We are a consumer pool-care brand and sell through pool shops and online. We want a corded, tracked robotic pool cleaner with top-access filters under our own name, made for us under contract.

1. Volume is 20,000 a year. It sells in the middle of the market, so cost matters, but not ahead of a working life of several seasons.
2. It cleans the floor and climbs the walls of household pools up to 2.5 m deep. It travels at 10 m/min or more, keeps straight lanes and turns on the spot.
3. It draws at least 15 m³/h. Owners have tile, liner and rough plaster, so the suction gap must adjust by at least 8 mm with a household tool.
4. The filters hold at least 3.5 litres and 1 kg of wet leaves and sand, down to 0.15 mm grains. They lift out by hand, and the dirt must stay in them.
5. Largest size is 550 mm wide, 480 mm long and 330 mm high with the handle parked. Dry mass without cable is 10 kg at most.
6. It runs from our pool-side supply: 24 V, 200 W, latching off above 10 A. Rated draw is 160 W. The floating cable is 7 mm in diameter.
7. Protection is IP68 at full depth, in chlorinated or salt water of 10 to 35 °C. It also stands in the sun.
8. The handle takes 270 N upward when the machine is lifted out full, and the water must run off by itself. The cable entry takes a pull of 150 N.
9. A dealer changes wearing parts with hand tools, without opening any sealed electrics.
10. The maker is a contract appliance factory with plastics and rubber moulding, metalworking, electronics assembly and final test. Its suppliers cover castings, extrusions, foams, textiles, motors, seals and standard hardware.

## Design

**Weight against thrust**

The wall decides more than the floor does. On a wall, only the pump's reaction presses the machine on, and friction must carry its weight in water. A 74 mm propeller with a 24 mm hub sweeps 3,850 mm². At 45 mm pitch, 2,850 rpm and an assumed 40% slip, the water moves at 1.28 m/s. That is about 17.5 m³/h and 6 N of thrust.

So the weight in water has to be tiny. I aim for 2 N, which needs a friction coefficient of about 0.33. The sealed motor box and hollow handle give part of the lift. Six closed-cell foam blocks under the hood displace 1.5 litres, or 15 N. Without them the machine would weigh some 15 N in water and need over 40 N of thrust. Pump power rises with thrust to the power 1.5, so 75 W would become more than a kilowatt, and the supply gives 200 W.

**Where the motors and the dirt go**

Each gear motor with its encoder is 114 mm long. Two of them nose outward on one line, with their faces 244 mm apart, fit across the body between the tracks. Turned lengthwise, they would need right-angle gears. The pump motor stands upright above them.

That leaves a space in front of the box and one behind it, so there are two baskets, each over its own inlet. One large bin above the box would have to be a ring round the pump tower, and the propeller's duct would stop it lifting out. The baskets widen upward over the rollers and hold about 4 litres together. Their mesh is 100 micron. A flap in each basket's throat falls shut when the flow stops, so the dirt leaves with the basket.

Each inlet sleeve slides in a collar of the bottom lid. A captive M5 screw moves its mouth from 16 mm to 6 mm above the floor.

**From two motors to four rollers**

One motor per side steers by speed difference and turns the machine on the spot. A gyroscope keeps the lanes straight. The gear motor gives 2.5 N m at 48 rpm. A 23:28 toothed belt makes that about 2.9 N m and 39 rpm at the roller. On 106 mm foam this is 13 m/min and 55 N a side, so grip is the limit, not torque. The surplus covers seals, wet bushes and sand. Gears across the 161 mm between shafts would need idlers, and grit would get between them.

The belt pulls with 2.5 N m / 18.3 mm = 137 N, 50 mm out from the gearbox face. A pulley hung on the shaft alone would bend it with 6.9 N m at the gearbox face, just behind the seals. So the pulley's outer end runs in a bush in the side plate, which takes about two thirds of the pull. In plain ASA, at about 2.3 GPa, the plate would let the belt's centres close by some 0.4 mm. I mould it in ASA with 20% glass, at about 5 GPa, which makes that 0.4 x 2.3 / 5 = 0.2 mm. The glass adds some 50 g to the two plates, and the foam blocks carry it.

PVA foam carries the machine and wipes the floor. Finned brushes scrub harder, but I trust soaked foam more on smooth tile. The polyurethane track couples the two rollers of a side. It runs 16 mm above the floor, so between the rollers it can bite on a step's edge.

The rollers turn on plastic bushes on fixed 8 mm stainless axles. An acetal strut holds each axle's middle. Without it, an axle would sag about 3.5 mm when the soaked machine is set down. Eccentrics at the axle ends shift them by 1.2 mm either way to tension belt and track. The right side plate stands 7 mm further out than the left, and a spacer on each axle fills that gap.

**Three wet shafts and one dry box**

The motors and the board sit in one box of glass-filled polypropylene, with an O-ring under its cover. Three separate motor housings would add cable glands. At 2.5 m the water presses the cover on with roughly 430 N (225 x 79 mm at 0.0245 MPa), so depth helps that joint. Each shaft has two greased lip seals. They are pressed in from outside against a shoulder, and the water holds them there. Put in from the inner side, they could be changed only with the box open. Steel plates and a strap hold the motors from inside, so no mounting screw passes the wall.

The pump motor takes 96 W and gives 75 W, which leaves 21 W of heat. Through an air gap of about 1.1 mm that would cost some 90 K. Poured gap filler brings this to about 1 K, and the 3 mm tower wall adds about 19 K. In 35 °C water the motor's can then runs near 55 °C. How hot the gear motors' 2 x (31 - 12.6) = 37 W at rated torque makes the box is still to be worked out.

The floating cable is clamped in an anchor on the hood and runs slack below it to an angled M12 plug on the box. Inside, keyed plugs go to one control board. The pump's plug has its poles twice as far apart as the supply's, so swapped leads close no circuit.

**Lifted out full**

The 270 N is made up of 88 N of machine, about 147 N of water and about 34 N in the foam. Each handle bracket takes 135 N at its pin, outboard of its two screws. Prying on the foot's inner end makes that 135 x 70 / 33 = 286 N, or 143 N a screw, before the hood takes its share. Four flap drains with 2,900 mm² of windows are sucked shut in service and open when the machine leaves the water.

**Making and building it**

At 20,000 a year, injection moulds pay for the chassis, hood, lid, side plates and baskets. A thermoformed hood could not carry the duct, screw wells and basket ledges in one piece. I use ASA for most of what the sun reaches, acetal for most small sliding and snapping parts, and polypropylene for the welded baskets. Walls get about 1° of draft, ribs and bores about 0.6°. Roller tubes are extruded and sawn, gaskets and drain flaps die-cut, motor plates stamped. Motors, belts, bushes, seals, mesh, connectors and standard screws are bought.

The motor unit is closed and leak-tested first, then screwed into the chassis. The hood slides down the cable and is screwed on. Axles with their rollers, belts, tracks and side plates follow, then the lid, baskets, doors and handle. For service, a side plate gives access to belt, track and rollers, and the foam pulls off wet. The box's cover stays on for all of that, and for a change of shaft seals too. With the side plates, rollers, drive pulleys, handle and hood off, the motor unit lifts out closed. Then the cross pins and the propeller come off, and the seals are hooked out from outside.

**Check against the brief**

- Volume and price: the processes suit 20,000 a year; not costed. Working life: to be tested.
- Speed: met by calculation, 13 m/min. Turning on the spot: needs a sum of the rollers' sideways scrub, and a test. Straight lanes: to be tested, once firmware exists.
- Wall climbing: to be tested with light baskets. Missed with baskets full of sand: 1 kg adds about 6 N in water, and the machine then stays on the floor. At the same grip, 8 N would take 24 N of thrust and some 600 W at the pump, so I have to ask you: may the climbing end as the baskets fill?
- Flow: about 17.5 m³/h calculated; slip, mesh losses and the voltage lost in the floating cable to be tested. Suction gap: met, 10 mm with a screwdriver.
- Filters: met, about 4 litres (1 kg needs only 0.25 kg a litre) and 100 micron. Keeping the dirt in: to be tested.
- Size: met, 490 x 426 x 290 mm over pivot heads, foam and leaning handle. Mass: met on an estimate of 9 kg.
- Rated power: not shown. 4 A for the pump and 2 x 1.3 A for the drives make 158 W, and the board adds under 1 W. The 1 W left is less than motors scatter, so the draw has to be measured and, if over, the motors re-rated. With both drives at their limit it draws about 9.3 A. That is below the trip but above 200 W, so the controller must end it within a second; to be tested.
- IP68: to be tested. Sun, chlorine and salt: to be tested over a season; the acetal and the 301 steel cross pins may need changing.
- Handle 270 N and cable 150 N: to be tested. Draining: to be tested.
- Service: met for foam, belts, tracks, bushes and baskets. Open for the shaft seals: the box's cover and motor caps stay screwed on, but while a shaft's two seals are out, a gap of 0.6 mm round it is open. The dealer must dry the unit first, and you must say whether that counts as opening it. Missed for the brushes of all three motors, which wear inside the box: the closed unit must be sold as a spare, or the motors be brushless. How tight the box is after such a change: to be tested.

The weak spots are mine. A weight in water of 2 N leaves little room for scatter in mass or foam, so the first machines need trimming. In sea water, 2.5% denser, the 86 N of lift grows by 2.2 N and the machine floats: that needs ballast, which the model lacks. The roller bushes run wet and unsealed, and will wear. Their PA6 also swells in water, so either 0.06 mm of play proves enough or the plastic changes. The side plates are plastic: I estimate that the belt's centres close by 0.2 mm at rated torque, still to be measured. Their glass also makes them less tough, so knocks against the pool's wall are to be tested. The acetal guide wheels turn on the plates' posts, where the glass may wear their bores: to be tested over a season. Three things aren't solved in the model yet: it still has a pump too weak to climb with full baskets, no ballast for sea water, and brushes in the sealed box.

design.py (build123d, millimetres) builds the pieces and their assembly, and ends with product, the parts list, where each made piece names the folder of its shop programs. Its other words: bodies: what moves as one, the first standing still; joins: how the copies of a body hold; joints: a tree, each at 0 in the pose drawn; after: joints that move first; holds_by: the pair that keeps a setting, or hand, or load; stops: copies that meet at the end of a range; couples: gears, screws, belts and cables; rolls: how it runs on the floor; cables: drawn only; order: each copy with the way it comes from, and how far; show: about six seconds of the product at work; comes_out: pulls right out; along: threaded on before the wire is fixed; carries: the load of its use; yearly: how many are made in a year; spec: the ratings, loads, sizes and flows of such a product; drives: what moves each axis; tools: tool points with their payload. Part 1 of 3:

FILE: design.py
"""Tracked robotic pool cleaner with twin drives, four foam rollers and top-access filter baskets.

x runs along the axles, y is the way of travel. Pieces that lie along an axle are built along their z,
at their distance from the robot's middle. The left drive is the right one, given half a turn.
"""

import functools
import math

from build123d import *

DRAFT, FINE = 1, 0.6  # degrees: on walls; on ribs, bosses and bores
CUT = Mode.SUBTRACT

# Rollers and axles
AXLE_Y, AXLE_Z, AXLE_D = 160, 53, 8
FOAM_X, FOAM_BORE = (12.5, 153.5), 58  # free bore: wet, the foam is stretched over the flange and grips the tube
TUBE_D, TUBE_WALL, TUBE_X = 62, 2.5, (8.7, 160.7)
KEY_W, KEY_DEEP = 6, 6  # notch in the tube and key on the pulley
SPIGOT = 12
FLANGE_D, FLANGE_T = 74, 2.9
DRUM_X, DRUM_R, DRUM_TEETH = (178, 196.8), 30, 18
HEX_AF, HEX_LONG = 22, 10  # coupling of pulley and drum
BUSH_OD, BUSH_LONG, BUSH_FLANGE, BUSH_T = 10, 10, 15, 1  # flanged bush 8 x 10 x 10
BUSH_SEAT = BUSH_OD - 0.03  # reamed tight; strut and side plate keep the bushes from walking out
HUB_END = 200.5
STRUT_D, STRUT_T, STRUT_HUB, STRUT_SEAT = 28, 3.6, 14.5, 122
STRUT_FORK = 2.36  # it pinches the hood's rib, and holds the axle until the side plates are on
THROW, ECCENTRIC_D, ECCENTRIC_HEAD, SERRATION = 1.2, 19.6, 3.5, (24, 10.8, 11.8)  # axle seats that tension belt and track by 0.3 a notch

# Tracks and belts
TRACK_X, TRACK_BAND, TRACK_LUG, TRACK_TOOTH, TRACK_LUGS, TRACK_GROOVE = (168.5, 196.5), 3.6, 3.5, 2.5, 38, 4.6
TRACK_PITCH_LINE = 2  # outside the band's inner face
TRACK_BITE = 1.2  # the track has its free length, 7.5 short of its way round the wheels: stretched on, it pulls with 27 N
GUIDE_Y, GUIDE_Z, GUIDE_D, GUIDE_FLANGE, GUIDE_X = 74, 99.5, 19, 36, (162, 167, 198)
BELT_PITCH, BELT_TEETH, BELT_X, BELT_BACK, BELT_LAND = 5, 90, (167.5, 176.5), 1.17, 0.57  # round-tooth belt 450-5M-9
BELT_TOOTH = [(0.58, 1.94), (1.07, 1.61), (1.44, 0.97), (1.8, 0)]
MOTOR_TEETH, ROLLER_TEETH = 23, 28
MOTOR_Z = 72.6  # the belt is taut with the eccentrics in the middle of their range
PULLEY_X, PULLEY_HUB, JOURNAL_D = (145, 189.5), 16.4, 12
JOURNAL_BUSH, JOURNAL_BOSS = (14, 20), (18.4, 179.6)  # flanged bush 12 x 14 x 10, and diameter and tip of its boss

# Chassis
BELLY, KNEE, DECK, WALL = 22, 74, 124, 3  # heights
TUB_X, TUB_Y, TUB_R, RIM_Y = 159, 102.7, 10, 144
FENDER_X, FENDER_Y, FENDER_LOW = 168, 183.5, 100
PLATE_X = {-1: 206, 1: 213}  # inner rim of the left and of the right side plate
POST_Y, POST_Z, POST_END, POST_D = 53.5, 34.5, 176, 8
POSTS = [(s * y, z) for y, z in ((POST_Y, POST_Z), (GUIDE_Y, GUIDE_Z)) for s in (-1, 1)]
SLEEVE_D, SLEEVE_WALL, SLEEVE_LONG, SLEEVE_X = 15, 1.6, 33, {-1: 164.5, 1: 168.5}
SEAT = 134  # top of the deck's bosses
EAR_AT, BRACKET_AT, HOOD_AT = (170, 32), (192, 7.5), (176, 125)  # screws in the deck
DRAIN_X, DRAIN_Y, DRAIN_Z, DRAIN_T = 160, (-27.5, 43.5), (25.5, 51), 0.8
DRAIN_PEGS, PEG_D, CLAMP_X = [(-14, 30.2), (30, 30.2)], 3, 166.5
CLAMP_SEAT = DRAIN_X + 0.85 * DRAIN_T  # squeezes the flap's edge
WINDOWS, WINDOW_Z = [(-24, -15), (-12, 12), (15, 40)], (36, 48.5)  # four drains, 2900 mm2 in all
BAY_X, BAY_Y, BAY_Z = (6, 135), 105.5, 30

# Side plates
PLATE_DEEP, PLATE_WALL, PLATE_ROUND, KEEL_DEEP = 20, 2.6, 10, 10
PLATE_END, PLATE_END_R, PLATE_CROWN, PLATE_ARCH = (149.6, 63), 36, 132, 45  # heights
KEEL = [(42, 20.5), (48, 24), (112, 24), (131, 37), (131, 62)]
HUB_D, HUB_RECESS, HUB_FLOOR, HUB_PROUD = 38, 33, 15, 3.6
LUG_Y, LUG_PROUD = (126, 144), 4  # beside each axle a lug bears under the fender, and spares the posts
BLISTER_AT, BLISTER_D, BLISTER_HIGH = (48, 80), 44, 4.5

# Bottom lid, inlets and bar
LID_X, LID_Y, LID_T, LID_R, LID_GAP = 155, 98.7, 2.5, 7, 0.5
TAB_X, TAB_Y = 157.5, 47
RECESS_X, RECESS_Y, RECESS_TOP, RECESS_WALL = 131, 30, 30, 2.3
HOOK_X, HOOK_Y = 158.2, 8  # the lid's end that hooks into the chassis
LID_HOLES, LID_HOLE_D = (144, 74), 4.5
LID_SCREW, BOSS_TOP = (20.5, -91.5), 40
LID_LEDGE, BOSS_FOOT = 2.5, (7, 20)  # the ledge over the lid runs out to each boss, and takes the screw's torque; widths at boss and wall
BEAD_HIGH, BEAD_W, BEAD_X, BEAD_Y, BEAD_CROSS, OVAL = 0.6, 2, 150, 43.3, 134.5, (251, 17)
LATCH_AT, LATCH_W, LATCH_LEG = 146.5, 32.4, 1.2
INLET_AT, INLET, INLET_R, INLET_RIM = (-68, -77.2), (122.5, 28.4), 3, (133.5, 39)
INLET_Z, INLET_WALL, INLET_TRAVEL, COLLAR_TOP = (16, 60), 2, 10, 43  # heights and travel
GASKET, GASKET_T = (1.5, 5.6), 4  # beyond the inlet's opening; it wipes the sleeve, and the basket squeezes it by 30%
ARROW_R, ARROW_SWEEP, ARROW_HEAD = 20, 55, 14  # moulded arrow round each adjuster: radius, and degrees to its tips and of its heads
EAR_Y, EAR_R, EAR_BASE, EAR_TOP = 33.4, 10.3, 24.7, BELLY - BEAD_HIGH
ADJUSTER_HEAD, ADJUSTER_PITCH, NUT_TOP = (11, 3), 0.8, 33.5
ADJUSTER_RING, RING_POCKET, CLIP_SEAT = (5, 1.5), (8.9, 1.1), 22.7  # an O-ring under the head keeps the setting
FLAP_PIVOT, FLAP_SEAT, FLAP_T, FLAP_SWING, FLAP_POSE = (13.2, 65.8), 63.5, 1.6, 80, 72
BAR_ANGLE, BAR_LONG, BAR_W, BAR_WALL, BAR_Z = -14.7, 225.4, 17.4, 1.8, 12.5
RIB_D, RIB_ROOT, RIB_PITCH, RIB_COUNT, ROD_D, ROD_LONG, ROD_PLAY = 12.5, 9, 3.3, 66, 4, 227, 0.5
MOUNT_LONG, MOUNT_W, MOUNT_NOSE, MOUNT_CHEEK, MOUNT_SCREW = 6.5, 14.4, (3.1, 6.4), 2.5, 116.3

# Sealed motor box
BOX_X, BOX_Y, BOX_R, BOX_FLOOR, BOX_T = 112, 39, 10, 43, 4
BOX_FLANGE, BOX_CORD, BOX_SEAL = (121, 51), 2.5, (112.5, 39.5, 11)
BOX_SCREWS = [(x, y) for x in (-106, -53, 0, 53, 106) for y in (-46, 46)]
PORT_X, PORT_D, PORT_WALL, PORT_RING = 124, 46.6, 4.2, (48, 2)
MOUNT_T, MOUNT_PEG = 2, (4, 17.8)  # steel plates hold the motors from inside, so that no screw passes the wall; pegs: diameter and radius
GEAR_FACE, STRAP_AT, STRAP, STRAP_R, STRAP_PILOT = PORT_X - MOUNT_T, (29, -27), (36, 12), 3, 13
CAP_SCREWS = [(a, b) for a in (-23.5, 23.5) for b in (-23.5, 23.5)]
SHAFT_D, SEAL_D, SEAL_W, SEAL_SEAT, SPIGOT_D, SPIGOT_HIGH, GLAND_HIGH = 8, 22, 7, 5, 25, 2.5, 19.5
GEAR_D, GEAR_LONG, CAN_LONG, ENCODER_LONG, GEAR_PCD, GEAR_SHAFT, CROSS_PIN = 42, 46, 58, 10, 35, 33.5, 29.5
PUMP_D, PUMP_LONG, PUMP_PCD, PUMP_Z, PUMP_SHAFT, PUMP_FLAT, PUMP_BOSS = 63, 85, 45, 186, 37, 15, 26
PROP_D, PROP_HUB, PROP_HIGH, PROP_PITCH, PROP_BLADES, PROP_SWEEP, PROP_T = 74, 24, 18, 45, 3, 100, 2  # 17.5 m3/h at 2850 rpm and 40% slip
LEAD_X, SOCKET_TAIL, SOCKET_FLAT, SOCKET_RING, PLUG_AXIS = -80, 14, 7.2, (17, 2), (22, 24)  # M12 connector in the cover, and the angled plug
BOARD_AT, BOARD, BOARD_R, BOARD_T = (70.5, 126), (71, 66), 5, 1.6
BOARD_HOLES = [(a, b) for a in (-30.5, 30.5) for b in (-28, 28)]
POWER_PLUGS, MOTOR_PLUGS = [(-28, -13), (-28, 13)], [(14, -28), (14, 28)]  # on the board: supply, pump; right, left
VH_PITCH = 3.96  # JST VH
POWER_SPANS = [VH_PITCH, 2 * VH_PITCH]  # from pole to pole: the pump's header has no middle pin, so a swapped lead closes no circuit

# Hood and doors
HOOD_X, HOOD_Y, HOOD_TOP, HOOD_LOW, HOOD_WALL = 205, (200.5, 183.5), (240, 230), 110, 2.8
HOOD_FULL, HOOD_LEAN, HOOD_ROUND = 2.6, 6, 20
CONSOLE, CONSOLE_TOP = (116, 45), 241
WELL_X, WELL_Y, WELL_R, LEDGE = 150, (49.3, 142.4), 8, 190
DOOR_SEAT, DOOR_GAP = 2.2, 0.35  # each door lies in a rebate, and the pump draws it down on that
CABLE_D, ANCHOR_X, ANCHOR_HOLE, ANCHOR_SCREW, ANCHOR_T = 7, -86, (14.6, 11), 21, 3  # the clamp that takes the floating cable's pull
ANCHOR_CROSS, ANCHOR_DEEP, BELL_R = (9.8, -9), 17, 12
DUCT_D, DUCT_Z = 77, (203, 246.2)
GUARD_SCREW, GUARD_VANES, GUARD_HIGH = 51, 18, 6.5
HINGE_X, HINGE_Y, HINGE_Z, HINGE_W, HINGE_BORE = 114, 151, 213.5, 4.4, 3.3
DOOR_SWING = 207  # the open door lies back on the hood
BUTTON_X, TONGUE_W, TONGUE_T = 96, 24, 2.5
VENT_D, VENTS = 3, [(58, 32), (30, 150), (-30, 150)]  # in each half of the hood: they let the air out as the robot is put in
FLOAT, FLOAT_AT = (136, 32, 49), (82, 137.5)  # with the side floats they leave 2 N of weight under water, against 6 N of thrust from the pump
SIDE_FLOAT, SIDE_FLOAT_Z = (204, 40, 40), 181

# Filter baskets
THROAT_Z, THROAT, THROAT_FLANGE = (COLLAR_TOP + 0.7 * GASKET_T, 76), (2.3, 4.3), 1.8  # heights; inside and outside, beyond the inlet's opening
BASKET_FLOOR, RIM_TOP, GRIP_TOP = THROAT_Z[0] + THROAT_FLANGE, LEDGE + 2.5, LEDGE + 16
BASKET = [(BASKET_FLOOR, 143, 55.4, 98), (KNEE, 143.6, 55, 98.6), (LEDGE, 145.6, 53.8, 132)]  # z, half length, inner and outer side
BASKET_WALL, BASKET_RIM, BASKET_RIBS, BAIL = 2, (149, 50.3, 141.4), (52.2, 8), (20, 7)  # ribs: back of the inner ones, height of the outer ones
PANES, PANE, MESH, MESH_T = (5, 2), (46, 44), (266, 106), 0.4

# Handle
PIVOT_Z, PIVOT_D, HANDLE_LONG, HANDLE_LEAN = 167, 12, 134, 45
FORK_X, FORK_IN, FORK_W, FORK_WALL = (218.7, 239.5), (222, 236), 36.6, 3.3
FOOT_X, FOOT_Y, FOOT_T, BRACKET_TOP = 159, 16.2, 3.5, SEAT + 26  # the bracket reaches in under the hood
ARM_IN, ARM_OUT, ARM_HUB, ARM_NECK, ARM_WALL = FORK_IN[0] + 0.3, FORK_IN[1] - 0.4, 14, 10, 2.5
ARM_ROWS = [(20, 9.2, 235), (34, 15.5, 238.3), (50, 19.5, 239.6), (72, 19, 238), (94, 17, 235), (114, 15.5, 232)]  # along, half width, crown
ARM_END_D, ARM_END_TOP = 56, 235.5
GRIP_D, GRIP_WALL = 36, 2
DOME_D, DOME_HIGH = 24, 5.5

PILOT = {2.9: 2.3, 3.5: 2.8, 4.2: 3.3}  # core holes for thread-forming screws
HEADS = {2.9: (5.5, 2.4), 3.5: (6.6, 2.9), 4.2: (8, 3.5), 3: (5.6, 2.4), 4: (8, 3.1)}
E_CLIPS = {4: (9, 0.7), 7: (14, 0.9), 9: (18.5, 1.1)}  # DIN 6799: groove, outside, thickness


def lean(height, angle=DRAFT):
    return abs(height) * math.tan(math.radians(angle))


def polar(r, angle):
    return r * math.cos(math.radians(angle)), r * math.sin(math.radians(angle))


def corners(x, y):
    return [(a * x, b * y) for a in (-1, 1) for b in (-1, 1)]


def mirrored(points):
    """The right half of an outline, followed by its left half."""
    return [*points, *[(-a, b) for a, b in reversed(points)]]


def rect(x0, x1, y0, y1, r=0):
    with BuildSketch() as sketch:
        with Locations(((x0 + x1) / 2, (y0 + y1) / 2)):
            Rectangle(abs(x1 - x0), abs(y1 - y0))
        if r:
            fillet(sketch.vertices(), r)
    return sketch.sketch


def centred(x, y, r=0):
    return rect(-x, x, -y, y, r)


def polygon(*points):
    face = Face(Wire.make_polygon(points))
    return face if face.normal_at().Z > 0 else Face(Wire.make_polygon(points[::-1]))


def prism(outline, z0, z1, angle=DRAFT, on=Plane.XY):
    """The outline, drawn at z0 and raised to z1. Its walls lean in by the angle, or out if that is negative."""
    solid = Solid.extrude(Pos(0, 0, z0) * outline.faces()[0], (0, 0, z1 - z0))
    if angle:
        walls = [f for f in solid.faces() if abs(f.normal_at().Z) < 0.01]
        solid = solid.draft(walls, Plane((0, 0, z0), z_dir=(0, 0, z1 - z0)), angle)
    return on.location * solid


def post(d, z0, z1, angle=FINE, at=(0, 0), on=Plane.XY):
    """A boss or core pin, d across at z0, that narrows toward z1 by the angle."""
    foot, high = Plane((*at, z0), z_dir=(0, 0, z1 - z0)), abs(z1 - z0)
    return on.location * (Solid.make_cone(d / 2, d / 2 - lean(high, angle), high, foot) if angle else Solid.make_cylinder(d / 2, high, foot))


def spun(*points):
    """The profile (r, z), revolved about z."""
    return Solid.revolve(Face(Wire.make_polygon([(r, 0, z) for r, z in points])), 360, Axis.Z)


def dome(d, z0, high):
    """A spherical cap, d across at z0."""
    r = (d * d / 4 + high * high) / (2 * high)
    half = math.asin(d / 2 / r) / 2
    crown = Edge.make_three_point_arc((d / 2, 0, z0), (r * math.sin(half), 0, z0 + high - r + r * math.cos(half)), (0, 0, z0 + high))
    return Solid.revolve(Face(Wire([crown, *Wire.make_polygon([(0, 0, z0 + high), (0, 0, z0), (d / 2, 0, z0)], close=False).edges()])), 360, Axis.Z)


def fin(outline, root, tip, thick, at, on):
    """A rib with that side view, about the plane's offset at; its flanks lean in from root to tip."""
    flanks = [(at + s * (thick / 2 - lean(z - root, FINE)), z) for s, z in ((1, root), (1, tip), (-1, tip), (-1, root))]
    across = Plane(on.origin, x_dir=on.z_dir, z_dir=-on.x_dir)
    return (prism(outline, at - thick, at + thick, 0, on) & prism(polygon(*flanks), -2 * HOOD_X, 2 * HOOD_X, 0, across)).solid()


def gusset(points, thick, at=0.0, on=Plane.XZ):
    return fin(polygon(*points), points[0][1], points[-1][1], thick, at, on)


def arch(x, half, low, high, full, slope=3):
    """Half a superellipse across y, closed at its foot: a section of a crowned shell."""
    turns = [math.pi * k / 16 for k in range(1, 16)]
    rays = [(math.cos(t), math.sin(t), (abs(math.cos(t)) ** full + math.sin(t) ** full) ** (-1 / full)) for t in turns]
    points = [(x, (half - lean((high - low) * s * r, slope) * (1 - s * r / 2)) * c * r, low + (high - low) * s * r) for c, s, r in rays]
    ways = [Vector(0, -lean(1, slope), way).normalized() * (high - low) * math.pi / 16 for way in (1, -1)]
    curve = Edge.make_spline([(x, half, low), *points, (x, -half, low)], ways, parameters=list(range(17)), scale=False)
    return Wire([curve, Edge.make_line((x, -half, low), (x, half, low))])


class Loop:
    """The pitch line of a belt or track that runs anticlockwise round wheels (y, z, radius), from where it leaves the first."""

    def __init__(self, *wheels):
        self.legs, headings = [], []
        pairs = list(zip(wheels, wheels[1:] + wheels[:1]))
        for (y0, z0, r0), (y1, z1, r1) in pairs:
            headings.append(math.degrees(math.atan2(z1 - z0, y1 - y0) - math.asin((r1 - r0) / math.hypot(y1 - y0, z1 - z0))))
        for (start, end), heading, following in zip(pairs, headings, headings[1:] + headings[:1]):
            run = math.sqrt(math.dist(start[:2], end[:2]) ** 2 - (end[2] - start[2]) ** 2)
            self.legs.append((start, end, heading - 90, run, math.radians((following - heading) % 360) * end[2]))
        self.length = sum(run + wrap for *_, run, wrap in self.legs)

    def point(self, s, out=0.0):
        s %= self.length
        for start, end, side, run, wrap in self.legs:
            if s <= run:
                return Vector(start[:2]) + Vector(polar(start[2] + out, side)) + Vector(polar(s, side + 90))
            if s <= run + wrap + 1e-9:
                return Vector(end[:2]) + Vector(polar(end[2] + out, side + math.degrees((s - run) / end[2])))
            s -= run + wrap

    def face(self, out):
        edges, s = [], 0
        for *_, run, wrap in self.legs:
            edges += [Edge.make_line(self.point(s, out), self.point(s + run, out)), Edge.make_three_point_arc(*[self.point(s + run + f * wrap, out) for f in (0, 0.5, 1)])]
            s += run + wrap
        return Face(Wire(edges))

    def mesh(self, leg, first, pitch):
        """The direction, from its wheel's centre, of the tooth in the middle of that leg's wrap."""
        _, wheel, _, run, wrap = self.legs[leg]
        middle = sum(a + b for *_, a, b in self.legs[:leg]) + run + wrap / 2
        tooth = self.point(first + pitch * round((middle - first) / pitch))
        return math.degrees(math.atan2(tooth.Y - wheel[1], tooth.X - wheel[0]))


def pitch_radius(teeth):
    return teeth * BELT_PITCH / (2 * math.pi)


DRUM_PITCH_R, GUIDE_PITCH_R = DRUM_R + TRACK_PITCH_LINE, GUIDE_D / 2 + TRACK_TOOTH + TRACK_PITCH_LINE
TRACK_WHEELS = [(-AXLE_Y, AXLE_Z, DRUM_PITCH_R), (AXLE_Y, AXLE_Z, DRUM_PITCH_R), (GUIDE_Y, GUIDE_Z, GUIDE_PITCH_R), (-GUIDE_Y, GUIDE_Z, GUIDE_PITCH_R)]
TRACK = Loop(*[(y, z, r - TRACK_BITE) for y, z, r in TRACK_WHEELS])
TRACK_PITCH = TRACK.length / (2 * TRACK_LUGS)
ROLLER_TURN = TRACK.mesh(0, AXLE_Y, TRACK_PITCH) % (360 / DRUM_TEETH)  # sets the drum's grooves on the track's teeth
BELT = Loop((0, MOTOR_Z, pitch_radius(MOTOR_TEETH)), (AXLE_Y, AXLE_Z, pitch_radius(ROLLER_TEETH)))
BELT_FIRST = BELT.legs[0][3] + math.radians(ROLLER_TURN - BELT.legs[0][2]) * pitch_radius(ROLLER_TEETH)
MOTOR_TURN = BELT.mesh(1, BELT_FIRST, BELT_PITCH) % (360 / MOTOR_TEETH)


# ---------------------------------------------------------------- running gear

def make_foam_sleeve():
    with BuildPart() as sleeve:
        with BuildSketch(Plane.XY.offset(FOAM_X[0])):
            Circle(AXLE_Z)
            Circle(FOAM_BORE / 2, mode=CUT)
        extrude(amount=FOAM_X[1] - FOAM_X[0])
    return sleeve.part


def make_roller_tube():
    with BuildPart() as tube:
        with BuildSketch(Plane.XY.offset(TUBE_X[0])):
            Circle(TUBE_D / 2)
            Circle(TUBE_D / 2 - TUBE_WALL, mode=CUT)
        extrude(amount=TUBE_X[1] - TUBE_X[0])
        with BuildSketch(Plane.XZ.offset(-TUBE_D / 2)):
            with Locations((0, TUBE_X[1])):
                RectangleRounded(KEY_W, 2 * KEY_DEEP, 1.5)
        extrude(amount=2 * TUBE_WALL, mode=CUT)
    return tube.part


def flange(z0):
    with BuildPart() as disc:
        add(post(FLANGE_D, z0, z0 + FLANGE_T, 0))
        fillet(disc.edges().filter_by(GeomType.CIRCLE), 1.2)
    return disc.part


def spigot(z0, way):
    """The ring that is cemented into the roller tube, with its lead-in"""
    r, tip, slope = TUBE_D / 2 - TUBE_WALL - 0.03, z0 + way * SPIGOT, lean(SPIGOT, FINE)
    return spun((r, z0), (r - slope, tip - way * 0.6), (r - slope - 0.6, tip), (r - 2.4 + slope, tip), (r - 2.4, z0))


def make_roller_cap():
    face = TUBE_X[0] - FLANGE_T
    with BuildPart() as cap:
        add(flange(face))
        add(spigot(TUBE_X[0], 1))
        add(post(BUSH_OD + 5, TUBE_X[0], face + BUSH_LONG))
        with PolarLocations(0, 4):
            add(prism(rect(BUSH_OD / 2 + 1, TUBE_D / 2 - 4, -0.8, 0.8), TUBE_X[0], TUBE_X[0] + 6))
        add(post(BUSH_SEAT, face, face + BUSH_LONG, 0), mode=CUT)
        add(post(BUSH_OD + 1, face, face + 0.5, 45), mode=CUT)
        with PolarLocations(17, 4, 45):  # the tube floods and drains here
            add(post(10, face, TUBE_X[0], 0), mode=CUT)
    return cap.part


def toothed(teeth, z0, z1):
    """A pulley's rim for the round-tooth 5 mm belt. It has its full size under the middle of the belt."""
    r = pitch_radius(teeth) - BELT_LAND + lean(sum(BELT_X) / 2 - z0, FINE)
    with BuildSketch() as groove:
        with BuildLine():
            ThreePointArc((-1.2, -1.52), (-2.2, 0), (-1.2, 1.52))
            Polyline((-1.2, 1.52), (0.6, 2.05), (0.6, -2.05), (-1.2, -1.52))
        make_face()
    with BuildPart() as rim:
        add(post(2 * r, z0, z1))
        with PolarLocations(r, teeth):
            add(prism(groove.sketch, z0, z1, -FINE), mode=CUT)
    return rim.part


def hexagon(across):
    return polygon(*[polar(across / math.sqrt(3), 60 * k) for k in range(6)])


def make_roller_pulley():
    face, end = TUBE_X[1], DRUM_X[0] + HEX_LONG
    with BuildPart() as pulley:
        add(flange(face))
        add(spigot(face, -1))
        key = prism(rect(0.05 - KEY_W / 2, KEY_W / 2 - 0.05, TUBE_D / 2 - 3.4, TUBE_D / 2), face, face - KEY_DEEP + 1.5)
        add(key & post(TUBE_D - 0.4, face, face - KEY_DEEP))
        add(toothed(ROLLER_TEETH, face + FLANGE_T, DRUM_X[0]))
        add(prism(hexagon(HEX_AF), DRUM_X[0], end))
        chamfer(pulley.faces().sort_by(Axis.Z)[-1].edges(), 0.6)
        add(post(35, face, DRUM_X[0] - 2.5), mode=CUT)
        add(post(HEX_AF - 4, DRUM_X[0] - 2.5, end), mode=CUT)
    return pulley.part


def make_track_drum():
    inner, outer = DRUM_X
    with BuildPart() as drum:
        add(post(2 * DRUM_R, outer, inner))
        with PolarLocations(DRUM_R, DRUM_TEETH):
            add(post(2 * TRACK_TOOTH + 0.8, outer, inner, -FINE), mode=CUT)
        add(post(2 * DRUM_R - 9.2, outer, inner, -FINE), mode=CUT)
        add(flange(outer))
        add(prism(hexagon(HEX_AF + 4.8), outer, inner, FINE))
        add(prism(hexagon(HEX_AF + 0.1), inner, outer), mode=CUT)
        add(post(BUSH_OD + 4.5, HUB_END, HUB_END - BUSH_LONG))
        with PolarLocations(0, 6, 30):
            add(prism(rect(HEX_AF / 2 + 1, DRUM_R - 3.8, -0.8, 0.8), outer, inner + 10, FINE))
        add(post(BUSH_SEAT, HUB_END, HUB_END - BUSH_LONG, 0), mode=CUT)
        add(post(BUSH_OD + 1, HUB_END, HUB_END - 0.5, 45), mode=CUT)
    return drum.part


AXLE_PLAY = 0.4  # under each clip
AXLE_CLIP = (PLATE_X[-1] + PLATE_X[1]) / 2 + HUB_FLOOR + AXLE_PLAY  # from the axle's middle
AXLE_GROOVE, AXLE_HALF, AXLE_CHAMFER = (7, 1), AXLE_CLIP + 2.6, 0.5


def make_axle():
    with BuildPart() as axle:
        Cylinder(AXLE_D / 2, 2 * AXLE_HALF)
        chamfer(axle.edges().filter_by(GeomType.CIRCLE), AXLE_CHAMFER)
        for s in (-1, 1):  # grooves for DIN 6799 clips
            z0, z1 = s * AXLE_CLIP, s * (AXLE_CLIP + AXLE_GROOVE[1])
            add(spun((AXLE_GROOVE[0] / 2, z0), (AXLE_D, z0), (AXLE_D, z1), (AXLE_GROOVE[0] / 2, z1)), mode=CUT)
    return axle.part


def make_axle_strut():
    hub, high = TUBE_X[0] - FLANGE_T - BUSH_T - 0.2, STRUT_SEAT - AXLE_Z
    with BuildPart() as strut:
        with BuildSketch() as outline:
            Circle(STRUT_D / 2)
            add(polygon(*mirrored([(9, 0), (11, high + 6), (9, high + 8)])))  # stem
            add(polygon(*mirrored([(STRUT_FORK / 2, high), (STRUT_FORK / 2, high + 7), (2.3, high + 8)])), mode=CUT)
        for s in (-1, 1):
            add(prism(outline.sketch, 0, s * STRUT_T / 2))
            add(post(STRUT_HUB, s * STRUT_T / 2, s * hub))
        add(post(AXLE_D + 0.25, -hub, hub, 0), mode=CUT)
        for s in (-1, 1):
            add(post(AXLE_D + 1.25, s * hub, s * (hub - 0.5), 45), mode=CUT)
    return strut.part


def make_axle_spacer():
    long = PLATE_X[1] - PLATE_X[-1]
    with BuildPart() as spacer:
        add(post(13.6, 0, long))
        add(post(AXLE_D + 0.3, 0, long), mode=CUT)
        chamfer(spacer.edges().filter_by(GeomType.CIRCLE).sort_by(SortBy.RADIUS)[:2], 0.4)
    return spacer.part


def serration(more):
    teeth, root, tip = SERRATION
    return polygon(*[polar((tip, root)[k % 2] + more, 180 * k / teeth) for k in range(2 * teeth)])


SPANNER_HOLES = [(-8.2, 0), (8.2, 0)]


def make_axle_eccentric():
    """Built about its seat in the side plate. It is turned with a pin spanner until the belt is taut, and pushed home into the serration"""
    neck, tip, r = HUB_FLOOR - ECCENTRIC_HEAD, -HUB_PROUD, ECCENTRIC_D / 2
    with BuildPart() as eccentric:
        with PolarLocations(0, 8):
            add(prism(rect(AXLE_D / 2, r + 1, -1.1, 1.1), neck, tip, FINE))
        add(spun((0, neck), (r, neck), (r - lean(neck - tip - 1.5, FINE), tip + 1.5), (r - 1.7, tip), (0, tip)), mode=Mode.INTERSECT)
        add(post(AXLE_D + 5, neck, tip, FINE, (0, THROW)))
        add(prism(serration(0), HUB_FLOOR, neck, FINE))
        with Locations((0, THROW)):
            add(post(AXLE_D + 0.1, tip, HUB_FLOOR, -FINE), mode=CUT)
            add(post(AXLE_D + 1.7, tip, tip + 0.9, 45), mode=CUT)
        add([post(2.2, HUB_FLOOR, neck + 1.2, 0, at) for at in SPANNER_HOLES], mode=CUT)
    return eccentric.part


def make_track():
    """Polyurethane of 90 Shore A, at its free length."""
    inside, back = -TRACK_PITCH_LINE, TRACK_BAND - TRACK_PITCH_LINE
    half = TRACK_PITCH - TRACK_GROOVE / 2
    lugs = []
    for k in range(TRACK_LUGS):
        s = AXLE_Y + 2 * k * TRACK_PITCH
        crown = [TRACK.point(s + f * half, back + h * TRACK_LUG) for f, h in ((-1, -0.1), (-0.85, 0.52), (-0.5, 0.88), (0, 1), (0.5, 0.88), (0.85, 0.52), (1, -0.1))]
        root = [crown[-1], *[TRACK.point(s + f * half, back - 1.5) for f in (0.9, 0.3, -0.3, -0.9)], crown[0]]
        lugs.append(Face(Wire([Edge.make_spline(crown), *Wire.make_polygon(root, close=False).edges()])))
    with BuildPart() as track:
        with BuildSketch(Plane.XY.offset(TRACK_X[0])):
            add(TRACK.face(back))
            add(lugs)
            add(TRACK.face(inside), mode=CUT)
            with Locations(*[TRACK.point(AXLE_Y + k * TRACK_PITCH, inside) for k in range(2 * TRACK_LUGS)]):
                Circle(TRACK_TOOTH)  # driving teeth
        extrude(amount=TRACK_X[1] - TRACK_X[0], dir=(0, 0, 1))
    return track.part


PLATE_POST = (11, POST_END - 2)  # diameter and place of the tips of the side plate's posts


def make_guide_wheel():
    face, back, end = GUIDE_X
    with BuildPart() as wheel:
        add(post(GUIDE_FLANGE, back, face))
        fillet(wheel.edges().filter_by(GeomType.CIRCLE).sort_by(Axis.Z)[0], 1.2)
        add(post(GUIDE_FLANGE - 4.5, back, face + 2.5, 3), mode=CUT)
        add(post(GUIDE_D + 0.2, face + 2.5, end))
        add(post(PLATE_POST[0] + 0.45, PLATE_POST[1] - 0.3, end, -FINE), mode=CUT)
        add(post(PLATE_POST[0] + 2.9, end, end - 0.6, 45), mode=CUT)
        add(post(12.5, face, PLATE_POST[1] - 2.8), mode=CUT)
        add(post(POST_D + 0.5, face, PLATE_POST[1], 0), mode=CUT)
    return wheel.part


PULLEY_FLANGE, SHAFT_TIP = (BELT_X[0] - 3, BELT_X[0] - 0.3), GEAR_FACE + GEAR_SHAFT


def make_drive_pulley():
    """It slides over the cross pin, and floats between that and the bush in the side plate, in which its journal runs."""
    (start, end), (face, back) = PULLEY_X, PULLEY_FLANGE
    with BuildPart() as pulley:
        add(post(2 * pitch_radius(MOTOR_TEETH) + 5, face, back, 0))
        add(toothed(MOTOR_TEETH, back, DRUM_X[0] - 0.5))
        add(post(26, back, DRUM_X[0], -FINE), mode=CUT)
        add(post(PULLEY_HUB, face, start))
        add(post(PULLEY_HUB - 1.4, back, DRUM_X[0]))
        add(post(JOURNAL_D, DRUM_X[0], end, 0.55))  # the least draft: it beds into the bush from its root, next to the belt
        chamfer(pulley.faces().sort_by(Axis.Z)[-1].edges(), 0.6)
        add([post(SHAFT_D + 0.2, SHAFT_TIP, z, -FINE) for z in PULLEY_X], mode=CUT)
        add(post(SHAFT_D + 1.6, start, start + 0.8, 45), mode=CUT)
        add(prism(centred(PULLEY_HUB, 1.75), GEAR_FACE + CROSS_PIN + 2, start, -FINE), mode=CUT)  # slot for the cross pin
    return pulley.part


def plate_body(inset):
    """The side plate's skin, or with an inset the room in it. Its rim lies at z = 0."""
    (y, z), r = PLATE_END, PLATE_END_R - inset
    rise, dip = PLATE_CROWN - z - PLATE_END_R, PLATE_ARCH - z + PLATE_END_R
    upper, lower = 90 - 2 * math.degrees(math.atan(rise / y)), -90 - 2 * math.degrees(math.atan(dip / y))
    top, nose, foot = [Vector(y, z) + Vector(polar(r, a)) for a in (upper, 0, lower)]
    other = lambda p: (-p.X, p.Y)
    with BuildSketch() as outline:
        with BuildLine():
            ThreePointArc(foot, nose, top)
            ThreePointArc(top, (0, PLATE_CROWN - inset), other(top))
            ThreePointArc(other(top), other(nose), other(foot))
            ThreePointArc(other(foot), (0, PLATE_ARCH + inset), foot)
        make_face()
    with BuildSketch() as keel:
        add(polygon(*mirrored(KEEL)))
        offset(amount=-inset, kind=Kind.INTERSECTION)
    with BuildPart() as body:
        add(prism(outline.sketch, 0, PLATE_DEEP - inset, 2))
        fillet(body.faces().sort_by(Axis.Z)[-1].edges(), PLATE_ROUND - inset)
        add(prism(keel.sketch, 0, KEEL_DEEP - inset, 2))
    return body.part


def web(start, end, z0, z1):
    """A rib of the side plate, from one point of its plan to another."""
    way = Vector(end) - Vector(start)
    return Pos(*start) * Rot(0, 0, math.degrees(math.atan2(way.Y, way.X))) * prism(rect(0, way.length, -1, 1), z0, z1, FINE)


def side_plate(side):
    """Inside: seats for the axles' eccentrics and the drive pulley's bush, and four hollow posts that take the screws, all tied by ribs."""
    rim, ceiling, neck = PLATE_X[side], PLATE_DEEP - PLATE_WALL, HUB_FLOOR - ECCENTRIC_HEAD
    tip, journal, floor, lug_top = PLATE_POST[1] - rim, JOURNAL_BOSS[1] - rim, HUB_FLOOR - PLATE_WALL, FENDER_LOW - 0.1
    motor, seat = Vector(0, MOTOR_Z), (AXLE_Y, AXLE_Z - THROW)
    spokes = [Vector(p) for p in (*mirrored([seat, (GUIDE_Y, GUIDE_Z), (POST_Y, POST_Z)]), (0, KEEL[0][1]), (0, PLATE_CROWN))]
    with BuildPart() as ribs:
        add([web(motor, end, ceiling + 1, 0) for end in spokes])
        add([web((s * GUIDE_Y, GUIDE_Z), (s * y, z), ceiling + 1, 0) for s in (-1, 1) for y, z in (seat, (POST_Y, POST_Z), (GUIDE_Y, PLATE_CROWN))])
        add(plate_body(PLATE_WALL / 2), mode=Mode.INTERSECT)
    with BuildPart() as lugs:
        for s in (-1, 1):
            add(prism(rect(s * LUG_Y[0], s * LUG_Y[1], lug_top - PLATE_WALL, lug_top + lean(ceiling + LUG_PROUD, FINE)), ceiling, -LUG_PROUD, FINE))
            add([web((s * y, lug_top - 1), (s * y, lug_top - 16), ceiling, -LUG_PROUD) for y in (LUG_Y[0] + 2, LUG_Y[1] - 2)])
        add(plate_body(PLATE_WALL / 2) + prism(centred(AXLE_Y, PLATE_CROWN), 0, -LUG_PROUD, 0), mode=Mode.INTERSECT)
    with BuildPart() as plate:
        add(plate_body(0))
        if side < 0:
            add(Pos(*BLISTER_AT) * dome(BLISTER_D, PLATE_DEEP, BLISTER_HIGH))
        add(plate_body(PLATE_WALL), mode=CUT)
        add([ribs.part, lugs.part])
        if side < 0:
            add(Pos(*BLISTER_AT) * dome(BLISTER_D - 1, ceiling, BLISTER_HIGH) - ribs.part.moved(Pos(0, 0, BLISTER_HIGH)), mode=CUT)
        with Locations((-AXLE_Y, AXLE_Z), (AXLE_Y, AXLE_Z)):
            add(post(HUB_D, floor + 3, PLATE_DEEP, 3))
            add(post(HUB_D, floor + 3, floor, 10))
            add(post(HUB_RECESS, HUB_FLOOR, PLATE_DEEP, -FINE), mode=CUT)
        with Locations((-AXLE_Y, AXLE_Z - THROW), (AXLE_Y, AXLE_Z - THROW)):
            add(post(28, floor, neck - 2.2, 3))
            add(post(24.3, floor, -HUB_PROUD))
            add(post(ECCENTRIC_D + 0.1, neck, -HUB_PROUD), mode=CUT)
            add(prism(serration(0.06), neck, HUB_FLOOR, -FINE), mode=CUT)
        for y, z in POSTS:
            root = KEEL_DEEP - 1 if z == POST_Z else ceiling + 1
            with Locations((y, z)):
                add(post(PLATE_POST[0], tip, root, -FINE))
                with PolarLocations(0, 4):  # fine ribs up the post
                    add(prism(rect(4.5, 7.2, -0.8, 0.8), root - 1, -4 if z == POST_Z else HUB_END - rim, FINE))
                add(post(POST_D + 0.35, tip, tip + 2, 0), mode=CUT)
                add(post(POST_D + 1.3, tip, tip + 0.6, 45), mode=CUT)
                add(post(3.9, tip, 0, 0), mode=CUT)
                add(post(7.1, tip + 4.5, root + PLATE_WALL, -FINE), mode=CUT)
        add([web(motor, motor + (end - motor).normalized() * 12.3, ceiling + 1, HUB_END - rim) for end in spokes])
        with Locations(motor):
            add(post(JOURNAL_BOSS[0], journal, ceiling + 1, -FINE))
            add(post(JOURNAL_BUSH[0] - 0.04, journal, journal + BUSH_LONG, 0), mode=CUT)
            add(post(JOURNAL_BUSH[0] - 0.2, journal + BUSH_LONG, ceiling), mode=CUT)
            add(post(JOURNAL_BUSH[0] + 0.9, journal, journal + 0.6, 45), mode=CUT)
    return plate.part


def make_left_side_plate():
    return side_plate(-1)


def make_right_side_plate():
    return side_plate(1)


HUB_BEAD = HUB_FLOOR + 2.2


def make_hub_cap():
    """A soft plug: its bead grips the side plate's recess, and a blade prises it out."""
    r = HUB_RECESS / 2
    skirt = [(r - 0.6, HUB_FLOOR), (r - 0.1, HUB_BEAD - 1), (r + 0.33, HUB_BEAD - 0.45), (r + 0.35, HUB_BEAD), (r + 0.33, HUB_BEAD + 0.45), (r - 0.05, HUB_BEAD + 0.8), (r - 0.1, PLATE_DEEP)]
    with BuildPart() as cap:
        add(spun((0, HUB_FLOOR), *skirt, (0, PLATE_DEEP)))
        add(dome(2 * skirt[-1][0], PLATE_DEEP, 1.6))
        add(post(HUB_RECESS - 4.4, HUB_FLOOR, PLATE_DEEP - 1.2), mode=CUT)
    return cap.part


def make_post_sleeve():
    with BuildPart() as sleeve:
        with BuildSketch():
            Circle(SLEEVE_D / 2)
            Circle(SLEEVE_D / 2 - SLEEVE_WALL, mode=CUT)
        extrude(amount=SLEEVE_LONG)
    return sleeve.part


# ---------------------------------------------------------------- chassis and bottom lid

SIDES = {1: Location(), -1: Rot(0, 0, 180)}
LID_TOP = BELLY + LID_T
DRAINS = [Location(), Pos(0, sum(DRAIN_Y), 2 * MOTOR_Z) * Rot(180, 0, 0)]  # in each side wall: one at the belly, and one upside down under the deck


def tub_body(wall):
    """The chassis' tub, which flares out over the rollers; with a wall, the room in it."""
    low, top = (LID_TOP + LID_LEDGE, DECK) if wall else (BELLY, DECK)
    rows = [(low, TUB_Y - wall + lean(low - BELLY)), (KNEE + wall / 3, TUB_Y - wall + lean(KNEE - BELLY)), (DECK - WALL, RIM_Y - 1.3 * wall), (top, RIM_Y - 1.25 * wall)]
    sections = [Pos(0, 0, z) * centred(TUB_X - wall + lean(z - BELLY), y, TUB_R - wall).wire() for z, y in rows[:4 if wall else 3]]
    with BuildPart() as tub:
        add(Solid.make_loft(sections, ruled=True))
        add(prism(rect(BAY_X[0] + wall, BAY_X[1] - wall, TUB_Y - 20, BAY_Y - wall), BAY_Z + wall, KNEE + 12, -DRAFT))
    return tub.part


def wall_openings():
    """Drain windows, the slot for the lid's hook, and the hole for the drive pulley's hub, in the right wall."""
    slot = rect(-HOOK_Y - 1, HOOK_Y + 1, RECESS_TOP - 0.2, RECESS_TOP + RECESS_WALL + 0.5)
    hook, *windows = [prism(outline, TUB_X - 5, DRAIN_X + 1, -DRAFT, Plane.YZ) for outline in (slot, *[rect(*ys, *WINDOW_Z) for ys in WINDOWS])]
    return [hook, *[drain * window for drain in DRAINS for window in windows], post(PULLEY_HUB + 1.5, TUB_X - 5, TUB_X + 5, -DRAFT, (0, MOTOR_Z), Plane.YZ)]


def make_chassis():
    under = DECK - WALL
    with BuildPart() as chassis:
        with BuildSketch(Plane.XY.offset(under)):  # deck and fenders
            Rectangle(2 * FENDER_X, 2 * RIM_Y)
            for s in SIDES:
                add(rect(s * FENDER_X, s * (PLATE_X[s] - 0.5), -FENDER_Y, FENDER_Y))
        extrude(amount=WALL)
        for s, side in SIDES.items():
            edge = PLATE_X[s] - 0.5
            add(side * prism(polygon((TUB_X + 2, under), (edge, under), (edge, under + lean(edge - TUB_X, FINE))), -FENDER_Y, FENDER_Y, 0, Plane.XZ), mode=CUT)
            for t in (-1, 1):
                skirt = [(FENDER_X, FENDER_Y), (edge, FENDER_Y), (edge, TUB_Y), (edge - WALL, TUB_Y), (edge - WALL, FENDER_Y - WALL), (FENDER_X, FENDER_Y - WALL)]
                add(side * prism(polygon(*[(x, t * y) for x, y in skirt]), under + 1, FENDER_LOW))
        add(tub_body(0))
        for side in SIDES.values():
            add(side * prism(polygon((TUB_X - 2, -72), (TUB_X, -72), (TUB_X + 2.7, -TAB_Y), (TUB_X + 2.7, TAB_Y), (TUB_X, 72), (TUB_X - 2, 72)), BELLY, BELLY + 3, 0))
            add(side * prism(rect(*DRAIN_Y, DRAIN_Z[0] - 1, DRAIN_Z[1]), TUB_X - 1, DRAIN_X, 0, Plane.YZ))
            add(side * DRAINS[1] * prism(rect(DRAIN_Y[0] - 1, DRAIN_Y[1] + 1, DRAIN_Z[0] - 0.8, DRAIN_Z[1] + 1), DRAIN_X, DRAIN_X + 2, -DRAFT, Plane.YZ), mode=CUT)
            add([side * drain * post(PEG_D, DRAIN_X, CLAMP_X - 2.2, 0, at, Plane.YZ) for drain in DRAINS for at in DRAIN_PEGS])
            add([side * post(POST_D, POST_END - 0.6, TUB_X - 1, -DRAFT, at, Plane.YZ) for at in POSTS])
            add([side * post(POST_D, POST_END - 0.6, POST_END, 45, at, Plane.YZ) for at in POSTS])
            add([side * post(16, TUB_X, GUIDE_X[0] - 0.3, 0, (y, GUIDE_Z), Plane.YZ) for y in (-GUIDE_Y, GUIDE_Y)])
        add(tub_body(WALL), mode=CUT)
        with BuildSketch(Plane.XY.offset(BELLY)):  # rebate for the lid
            add(centred(LID_X + LID_GAP, LID_Y + LID_GAP, LID_R + LID_GAP))
            add(centred(TAB_X + LID_GAP, TAB_Y + LID_GAP))
        extrude(amount=LID_T, mode=CUT)
        with BuildSketch(Plane.XY.offset(LID_TOP)):
            add(centred(LID_X - 2.5, LID_Y - 1.4, LID_R - 2))
            add(centred(TUB_X - WALL, RECESS_Y + 4))
        extrude(amount=LID_LEDGE, mode=CUT)
        for side in SIDES.values():
            add([side * opening for opening in wall_openings()], mode=CUT)
            add([side * post(PILOT[3.5], POST_END, TUB_X + 1, 0, at, Plane.YZ) for at in POSTS], mode=CUT)
            x, y = LID_SCREW
            add(side * post(8, LID_TOP, BOSS_TOP, DRAFT, LID_SCREW))
            add(side * prism(rect(x - 1.1, x + 1.1, y, -TUB_Y + 1), LID_TOP, BOSS_TOP - 2))
            foot = polygon(*mirrored([(BOSS_FOOT[0] / 2, y), (BOSS_FOOT[1] / 2, -TUB_Y + 1)]))
            add(side * Pos(x, 0) * prism(foot, LID_TOP, LID_TOP + LID_LEDGE))
            add(side * post(PILOT[3.5], LID_TOP, BOSS_TOP - 2, 0, LID_SCREW), mode=CUT)
            for x in (FOOT_X + 2, HOOD_X - 2.6):  # rests for the handle's bracket; the outer one shuts the hood's notch
                add(side * prism(rect(x - 1.3, x + 1.3, -FOOT_Y, FOOT_Y), DECK, SEAT))
            add([side * prism(rect(FOOT_X + 2, HOOD_X - 2.6, y - 1.1, y + 1.1), DECK, SEAT - 0.5) for y in (-BRACKET_AT[1], BRACKET_AT[1])])
        with Locations(*corners(*EAR_AT), *corners(*BRACKET_AT), *corners(*HOOD_AT)):
            add(post(9, DECK, SEAT, DRAFT))
            add(post(PILOT[4.2], SEAT, DECK - 0.6, 0), mode=CUT)
    return chassis.part


def make_drain_flap():
    with BuildPart() as flap:
        with BuildSketch():
            add(rect(*DRAIN_Y, *DRAIN_Z, 2))
            with Locations(*DRAIN_PEGS):
                Circle(PEG_D / 2, mode=CUT)
        extrude(amount=DRAIN_T)
    return flap.part


def make_drain_clamp():
    high, (y0, y1), z0, z1 = CLAMP_X - CLAMP_SEAT, DRAIN_Y, DRAIN_Z[0], WINDOW_Z[0] - 1.2
    with BuildPart() as clamp:
        add(prism(rect(y0, y1, z0, z1, 1.5), 0, high))
        fillet(clamp.faces().sort_by(Axis.Z)[-1].edges(), 0.8)
        stations = [y0 - 1.7, *[y for y, _ in DRAIN_PEGS], y1 + 1.7]
        add([prism(rect(a + 3.5, b - 3.5, z0 + 1.8, z1 - 1.8), 0, high - 2) for a, b in zip(stations, stations[1:])], mode=CUT)
        add([post(PEG_D + 0.06, 0, high - 2, 0, at) for at in DRAIN_PEGS], mode=CUT)
    return clamp.part


INLET_PLACES = [side * Pos(*INLET_AT) for side in SIDES.values()]
BAR_PLACE = Rot(0, 0, BAR_ANGLE)
LATCH_SEAT = RECESS_TOP - 2


def inlet_outline(more):
    return centred(INLET[0] / 2 + more, INLET[1] / 2 + more, INLET_R + more)


def recess(more):
    """The finger recess at the lid's right end, or its walls."""
    return prism(rect(RECESS_X - more, TAB_X + 10, -RECESS_Y - more, RECESS_Y + more, 5 + more), LID_TOP if more else BELLY - 1, RECESS_TOP + more)


def recess_ends():
    return prism(centred(LID_X + 0.25, LID_Y), BELLY - 1, COLLAR_TOP)


def arrow():
    """The double arrow beside an adjuster."""
    start, neck, r = 90 - ARROW_SWEEP, 90 - ARROW_SWEEP + ARROW_HEAD, ARROW_R
    with BuildSketch() as sign:
        Circle(r + 0.7)
        Circle(r - 0.7, mode=CUT)
        add(polygon((0, 0), *[polar(2 * r, a) for a in (neck - 2, 90, 182 - neck)]), mode=Mode.INTERSECT)
        for tip, back in ((start, neck), (180 - start, 180 - neck)):
            add(polygon(polar(r, tip), polar(r + 2.2, back), polar(r - 2.2, back)))
    return Pos(0, EAR_Y) * sign.sketch

def make_bottom_lid():
    with BuildPart() as lid:
        with BuildSketch(Plane.XY.offset(BELLY)):
            add(centred(LID_X, LID_Y, LID_R))
            add(centred(TAB_X, TAB_Y))
        extrude(amount=LID_T)
        with BuildSketch(Plane.XY.offset(BELLY)):  # stiffening beads
            SlotOverall(*OVAL)
            SlotOverall(OVAL[0] - 2 * BEAD_W, OVAL[1] - 2 * BEAD_W, mode=CUT)
            with Locations((0, -BEAD_Y), (0, BEAD_Y)):
                SlotOverall(2 * BEAD_X, BEAD_W)
            with Locations((-BEAD_CROSS, 0), (BEAD_CROSS, 0)):
                Rectangle(BEAD_W, 2 * BEAD_Y)
            add(BAR_PLACE * centred(BAR_LONG / 2, BAR_W / 2 + 0.2), mode=CUT)
            add([place * arrow() for place in INLET_PLACES])
        extrude(amount=-BEAD_HIGH)
        for y in (-RECESS_Y + 8, RECESS_Y - 8):  # ribs inside
            add(prism(rect(-RECESS_X + 1, RECESS_X - 1, y - 0.8, y + 0.8), LID_TOP, RECESS_TOP + 1, FINE))
        for x in (-90, -40, 40, 90):
            add(prism(rect(x - 0.8, x + 0.8, -LID_Y + 4, LID_Y - 4), LID_TOP, RECESS_TOP, FINE))
        for side, place in zip(SIDES.values(), INLET_PLACES):
            add(side * (recess(RECESS_WALL) & recess_ends()))
            add(side * recess(0), mode=CUT)
            add(place * prism(inlet_outline(INLET_WALL + 3), LID_TOP, COLLAR_TOP, FINE))
            add(place * prism(inlet_outline(INLET_WALL + 0.3), BELLY - 3, COLLAR_TOP, FINE), mode=CUT)
            add([place * post(d, LID_TOP, top, DRAFT, (0, EAR_Y)) for d, top in ((14, CLIP_SEAT + 3.6), (12, NUT_TOP))])
            add([place * post(d, z0, z1, 0, (0, EAR_Y)) for d, z0, z1 in ((6, NUT_TOP - 8, NUT_TOP), (5.4, BELLY, NUT_TOP), (10.2, BELLY - 1, CLIP_SEAT + 1.2))], mode=CUT)
            add(side * post(3.9, BELLY, LID_TOP, 0, LID_SCREW), mode=CUT)
            add(side * BAR_PLACE * post(3.2, BELLY - 1, LID_TOP, 0, (MOUNT_SCREW, 0)), mode=CUT)
        add([post(LID_HOLE_D, BELLY, LID_TOP, 0, at) for at in corners(*LID_HOLES)], mode=CUT)
        add(prism(rect(LID_X - 1, HOOK_X, -HOOK_Y, HOOK_Y), RECESS_TOP, RECESS_TOP + RECESS_WALL))
        add(post(7.6, RECESS_TOP, BOSS_TOP, DRAFT, (-LATCH_AT, 0)))  # boss for the latch
        add(post(PILOT[3.5], RECESS_TOP, BOSS_TOP - 1.8, 0, (-LATCH_AT, 0)), mode=CUT)
        add(prism(rect(-TAB_X, -LID_X + 3, -LATCH_W / 2 - 0.6, LATCH_W / 2 + 0.6), RECESS_TOP - 1, RECESS_TOP + 3, 0), mode=CUT)
    return lid.part


def make_inlet_gasket():
    with BuildPart() as gasket:
        with BuildSketch(Plane.XY.offset(COLLAR_TOP)):
            add(inlet_outline(GASKET[1]))
            add(inlet_outline(GASKET[0]), mode=CUT)
        extrude(amount=GASKET_T)
    return gasket.part


def latch_leg_width():
    return prism(rect(RECESS_X, TUB_X + 10, -10.5, 10.5), BELLY + 1, WINDOW_Z[1])


def make_lid_latch():
    """Its springy leg reaches up into the chassis and hooks over the sill of a drain window. It comes free with its own screw."""
    outer, inner, low, sill, wall = LID_X + 0.1, RECESS_X + 1, BELLY + 1, WINDOW_Z[0] - 0.05, TUB_X - WALL + lean(WINDOW_Z[0] - BELLY)
    with BuildPart() as latch:
        add(prism(rect(inner, outer, -LATCH_W / 2, LATCH_W / 2, 1), low, low + 2.2, 0))
        add(post(11.4, low + 2.2, RECESS_TOP, DRAFT, (LATCH_AT, 0)))
        add([prism(rect(inner, LID_X - 4, s * (LATCH_W / 2 - 2), s * LATCH_W / 2), low + 2.2, RECESS_TOP) for s in (-1, 1)])
        leg = [(outer - LATCH_LEG, low + 2.2), (outer, low + 2.2), (outer + 0.8, sill), (wall + 0.85, sill), (wall + 0.85, sill + 0.6), (outer + 0.4, sill + 3), (outer - 0.3, sill + 3)]
        add(prism(polygon(*leg), -11, 11, 0, Plane.XZ) & latch_leg_width())  # leg
        add(post(7.6, low, LATCH_SEAT, DRAFT, (LATCH_AT, 0)), mode=CUT)
        add(post(3.9, low, RECESS_TOP, 0, (LATCH_AT, 0)), mode=CUT)
    return latch.part


def make_lid_washer():
    with BuildPart() as washer:
        with BuildSketch():
            Circle(6)
            SlotOverall(14.4, 8.4, rotation=90)
        extrude(amount=-2.8)
        add(post(7.2, -2.8, -1.4, 0), mode=CUT)
        add(prism(rect(3, 7, -2.6, 2.6), -2.8, -1.4, 0), mode=CUT)
        add(post(3.8, -2.8, 0, 0), mode=CUT)
    return washer.part


def ear_outline(inset):
    """The sleeve's triangular ear, round about the adjuster."""
    base = Vector(EAR_BASE, INLET_RIM[1] / 2 - EAR_Y)
    side = math.degrees(math.atan2(base.Y, base.X) + math.acos(EAR_R / base.length))
    touch = Vector(0, EAR_Y) + Vector(polar(EAR_R - inset, side))
    foot_y = INLET[1] / 2 + INLET_WALL + (0 if inset else -1)
    foot_x = touch.X + (touch.Y - foot_y) * math.tan(math.radians(side))
    with BuildSketch() as ear:
        with BuildLine():
            Polyline((-touch.X, touch.Y), (-foot_x, foot_y), (foot_x, foot_y), touch)
            ThreePointArc(touch, (0, EAR_Y + EAR_R - inset), (-touch.X, touch.Y))
        make_face()
    return ear.sketch


def make_inlet_sleeve():
    (low, top), (head_d, head_t) = INLET_Z, ADJUSTER_HEAD
    with BuildPart() as sleeve:
        add(prism(centred(INLET_RIM[0] / 2, INLET_RIM[1] / 2, 8), low, low + 3))
        add(prism(ear_outline(0), low, EAR_TOP))
        fillet(sleeve.faces().sort_by(Axis.Z)[0].edges(), 0.6)
        add(prism(inlet_outline(INLET_WALL), low + 3, top, FINE))
        chamfer(sleeve.faces().sort_by(Axis.Z)[-1].edges(), 0.4)
        with BuildSketch(mode=Mode.PRIVATE) as pockets:
            add(ear_outline(3.6))
            with Locations((0, EAR_Y)):
                Circle(7.5, mode=CUT)
            Rectangle(1.7, 4 * EAR_Y, mode=CUT)
        add([prism(face, low, EAR_TOP - 2, 0) for face in pockets.sketch.faces()], mode=CUT)
        with Locations((0, EAR_Y)):
            add(post(9.4, EAR_TOP, CLIP_SEAT, DRAFT))
            add([post(d, low, z, 0) for d, z in ((head_d + 0.7, low + head_t), (RING_POCKET[0], low + head_t + RING_POCKET[1]), (5.3, CLIP_SEAT))], mode=CUT)
        add(prism(inlet_outline(0), low, top, FINE), mode=CUT)
    return sleeve.part


FLAP_HALF, FLAP_PIN = INLET[0] / 2 + THROAT[0] - 0.45, INLET[0] / 2 + THROAT[1] - 0.4


def make_inlet_flap():
    """Built about its pins. The fin meets the wall of the basket's throat before the flap stands upright."""
    low, reach = FLAP_SEAT - FLAP_PIVOT[1], FLAP_PIVOT[0] + INLET[1] / 2 + THROAT[0] - 0.6
    gap, swing = INLET[1] / 2 + THROAT[0] + 0.07 - FLAP_PIVOT[0], math.radians(FLAP_SWING)
    fin = (gap + 4.5 * math.cos(swing)) / math.sin(swing)
    with BuildPart() as flap:
        with BuildSketch(Plane.XY.offset(low)) as leaf:
            add(rect(-FLAP_HALF, FLAP_HALF, -reach, 0))
            fillet(leaf.vertices().group_by(Axis.Y)[0], 3)
        extrude(amount=FLAP_T)
        for s in (-1, 1):
            add(post(-2 * low - 0.3, s * (FLAP_HALF - 10), s * FLAP_HALF, 0, on=Plane.YZ))
            add(prism(rect(s * (FLAP_HALF - 10), s * FLAP_HALF, low + 0.15, 0), low, 0, 0))
            add(post(2, s * (FLAP_PIN - 10), s * FLAP_HALF, 0, on=Plane.YZ), mode=CUT)
        with BuildSketch(Plane.XY.offset(low)):  # half ring that stiffens one knuckle
            with Locations((INLET[0] / 2 - 8, -3.3)):
                Circle(7)
                Circle(5.8, mode=CUT)
                Rectangle(1, 13)
            add(rect(0, INLET[0], -reach, -2.2), mode=Mode.INTERSECT)
        extrude(amount=-1.6)
        add(gusset([(-12, low + FLAP_T), (-1.5, low + FLAP_T), (-4.5, fin), (-5.5, fin)], 1.6, on=Plane.YZ))
    return flap.part


ADJUSTER_CLIPS = (CLIP_SEAT + 0.05, NUT_TOP + INLET_TRAVEL)  # the lower clip pushes the sleeve down, the upper ends its travel
ADJUSTER_D, ADJUSTER_TIP, ADJUSTER_GROOVE = 5, ADJUSTER_CLIPS[1] + 2.5, (4, 0.75)  # thread M5; grooves for DIN 6799 clips
ADJUSTER_BLANK, ADJUSTER_THREAD = ADJUSTER_D - 0.65 * ADJUSTER_PITCH, ADJUSTER_CLIPS[0] + 2.6
CROSS_DEEP, CROSS = 2, [(Vector(p).rotate(Axis.Z, 90 * k)) for k in range(4) for p in ((1.7, -0.7), (3.6, -0.7), (3.6, 0.7), (1.7, 0.7))]  # straight flanks


def adjuster_profile(thread_d):
    low, (head_d, head_t), r, collar = INLET_Z[0], ADJUSTER_HEAD, ADJUSTER_D / 2, ADJUSTER_THREAD - 1.4
    head = [(0, low), (head_d / 2 - 0.5, low), (head_d / 2, low + 0.5), (head_d / 2, low + head_t), (r + 0.15, low + head_t), (r, low + head_t + 0.15)]
    shank = [(r, collar), (ADJUSTER_BLANK / 2, collar + 0.3), (ADJUSTER_BLANK / 2, ADJUSTER_THREAD), (thread_d / 2, ADJUSTER_THREAD + 0.01)]
    return [*head, *shank, (thread_d / 2, ADJUSTER_TIP - 0.4), (thread_d / 2 - 0.4, ADJUSTER_TIP), (0, ADJUSTER_TIP)]


def make_inlet_adjuster():
    groove, wide = ADJUSTER_GROOVE
    with BuildPart() as screw:
        with BuildSketch(Plane.XZ):
            add(polygon(*adjuster_profile(ADJUSTER_D)))
            add([rect(groove / 2, ADJUSTER_D, z, z + wide) for z in ADJUSTER_CLIPS], mode=CUT)
        revolve(axis=Axis.Z)
        with BuildSketch(Plane.XY.offset(INLET_Z[0])):
            add(polygon(*CROSS))
        extrude(amount=CROSS_DEEP, mode=CUT)
    return screw.part


def make_bar_channel():
    with BuildPart() as channel:
        add(prism(centred(BAR_LONG / 2, BAR_W / 2), BELLY, BAR_Z - 2.4, FINE))
        add(prism(centred(BAR_LONG, BAR_W / 2 - BAR_WALL), BELLY - BAR_WALL, BAR_Z - 3, -FINE), mode=CUT)
    return channel.part
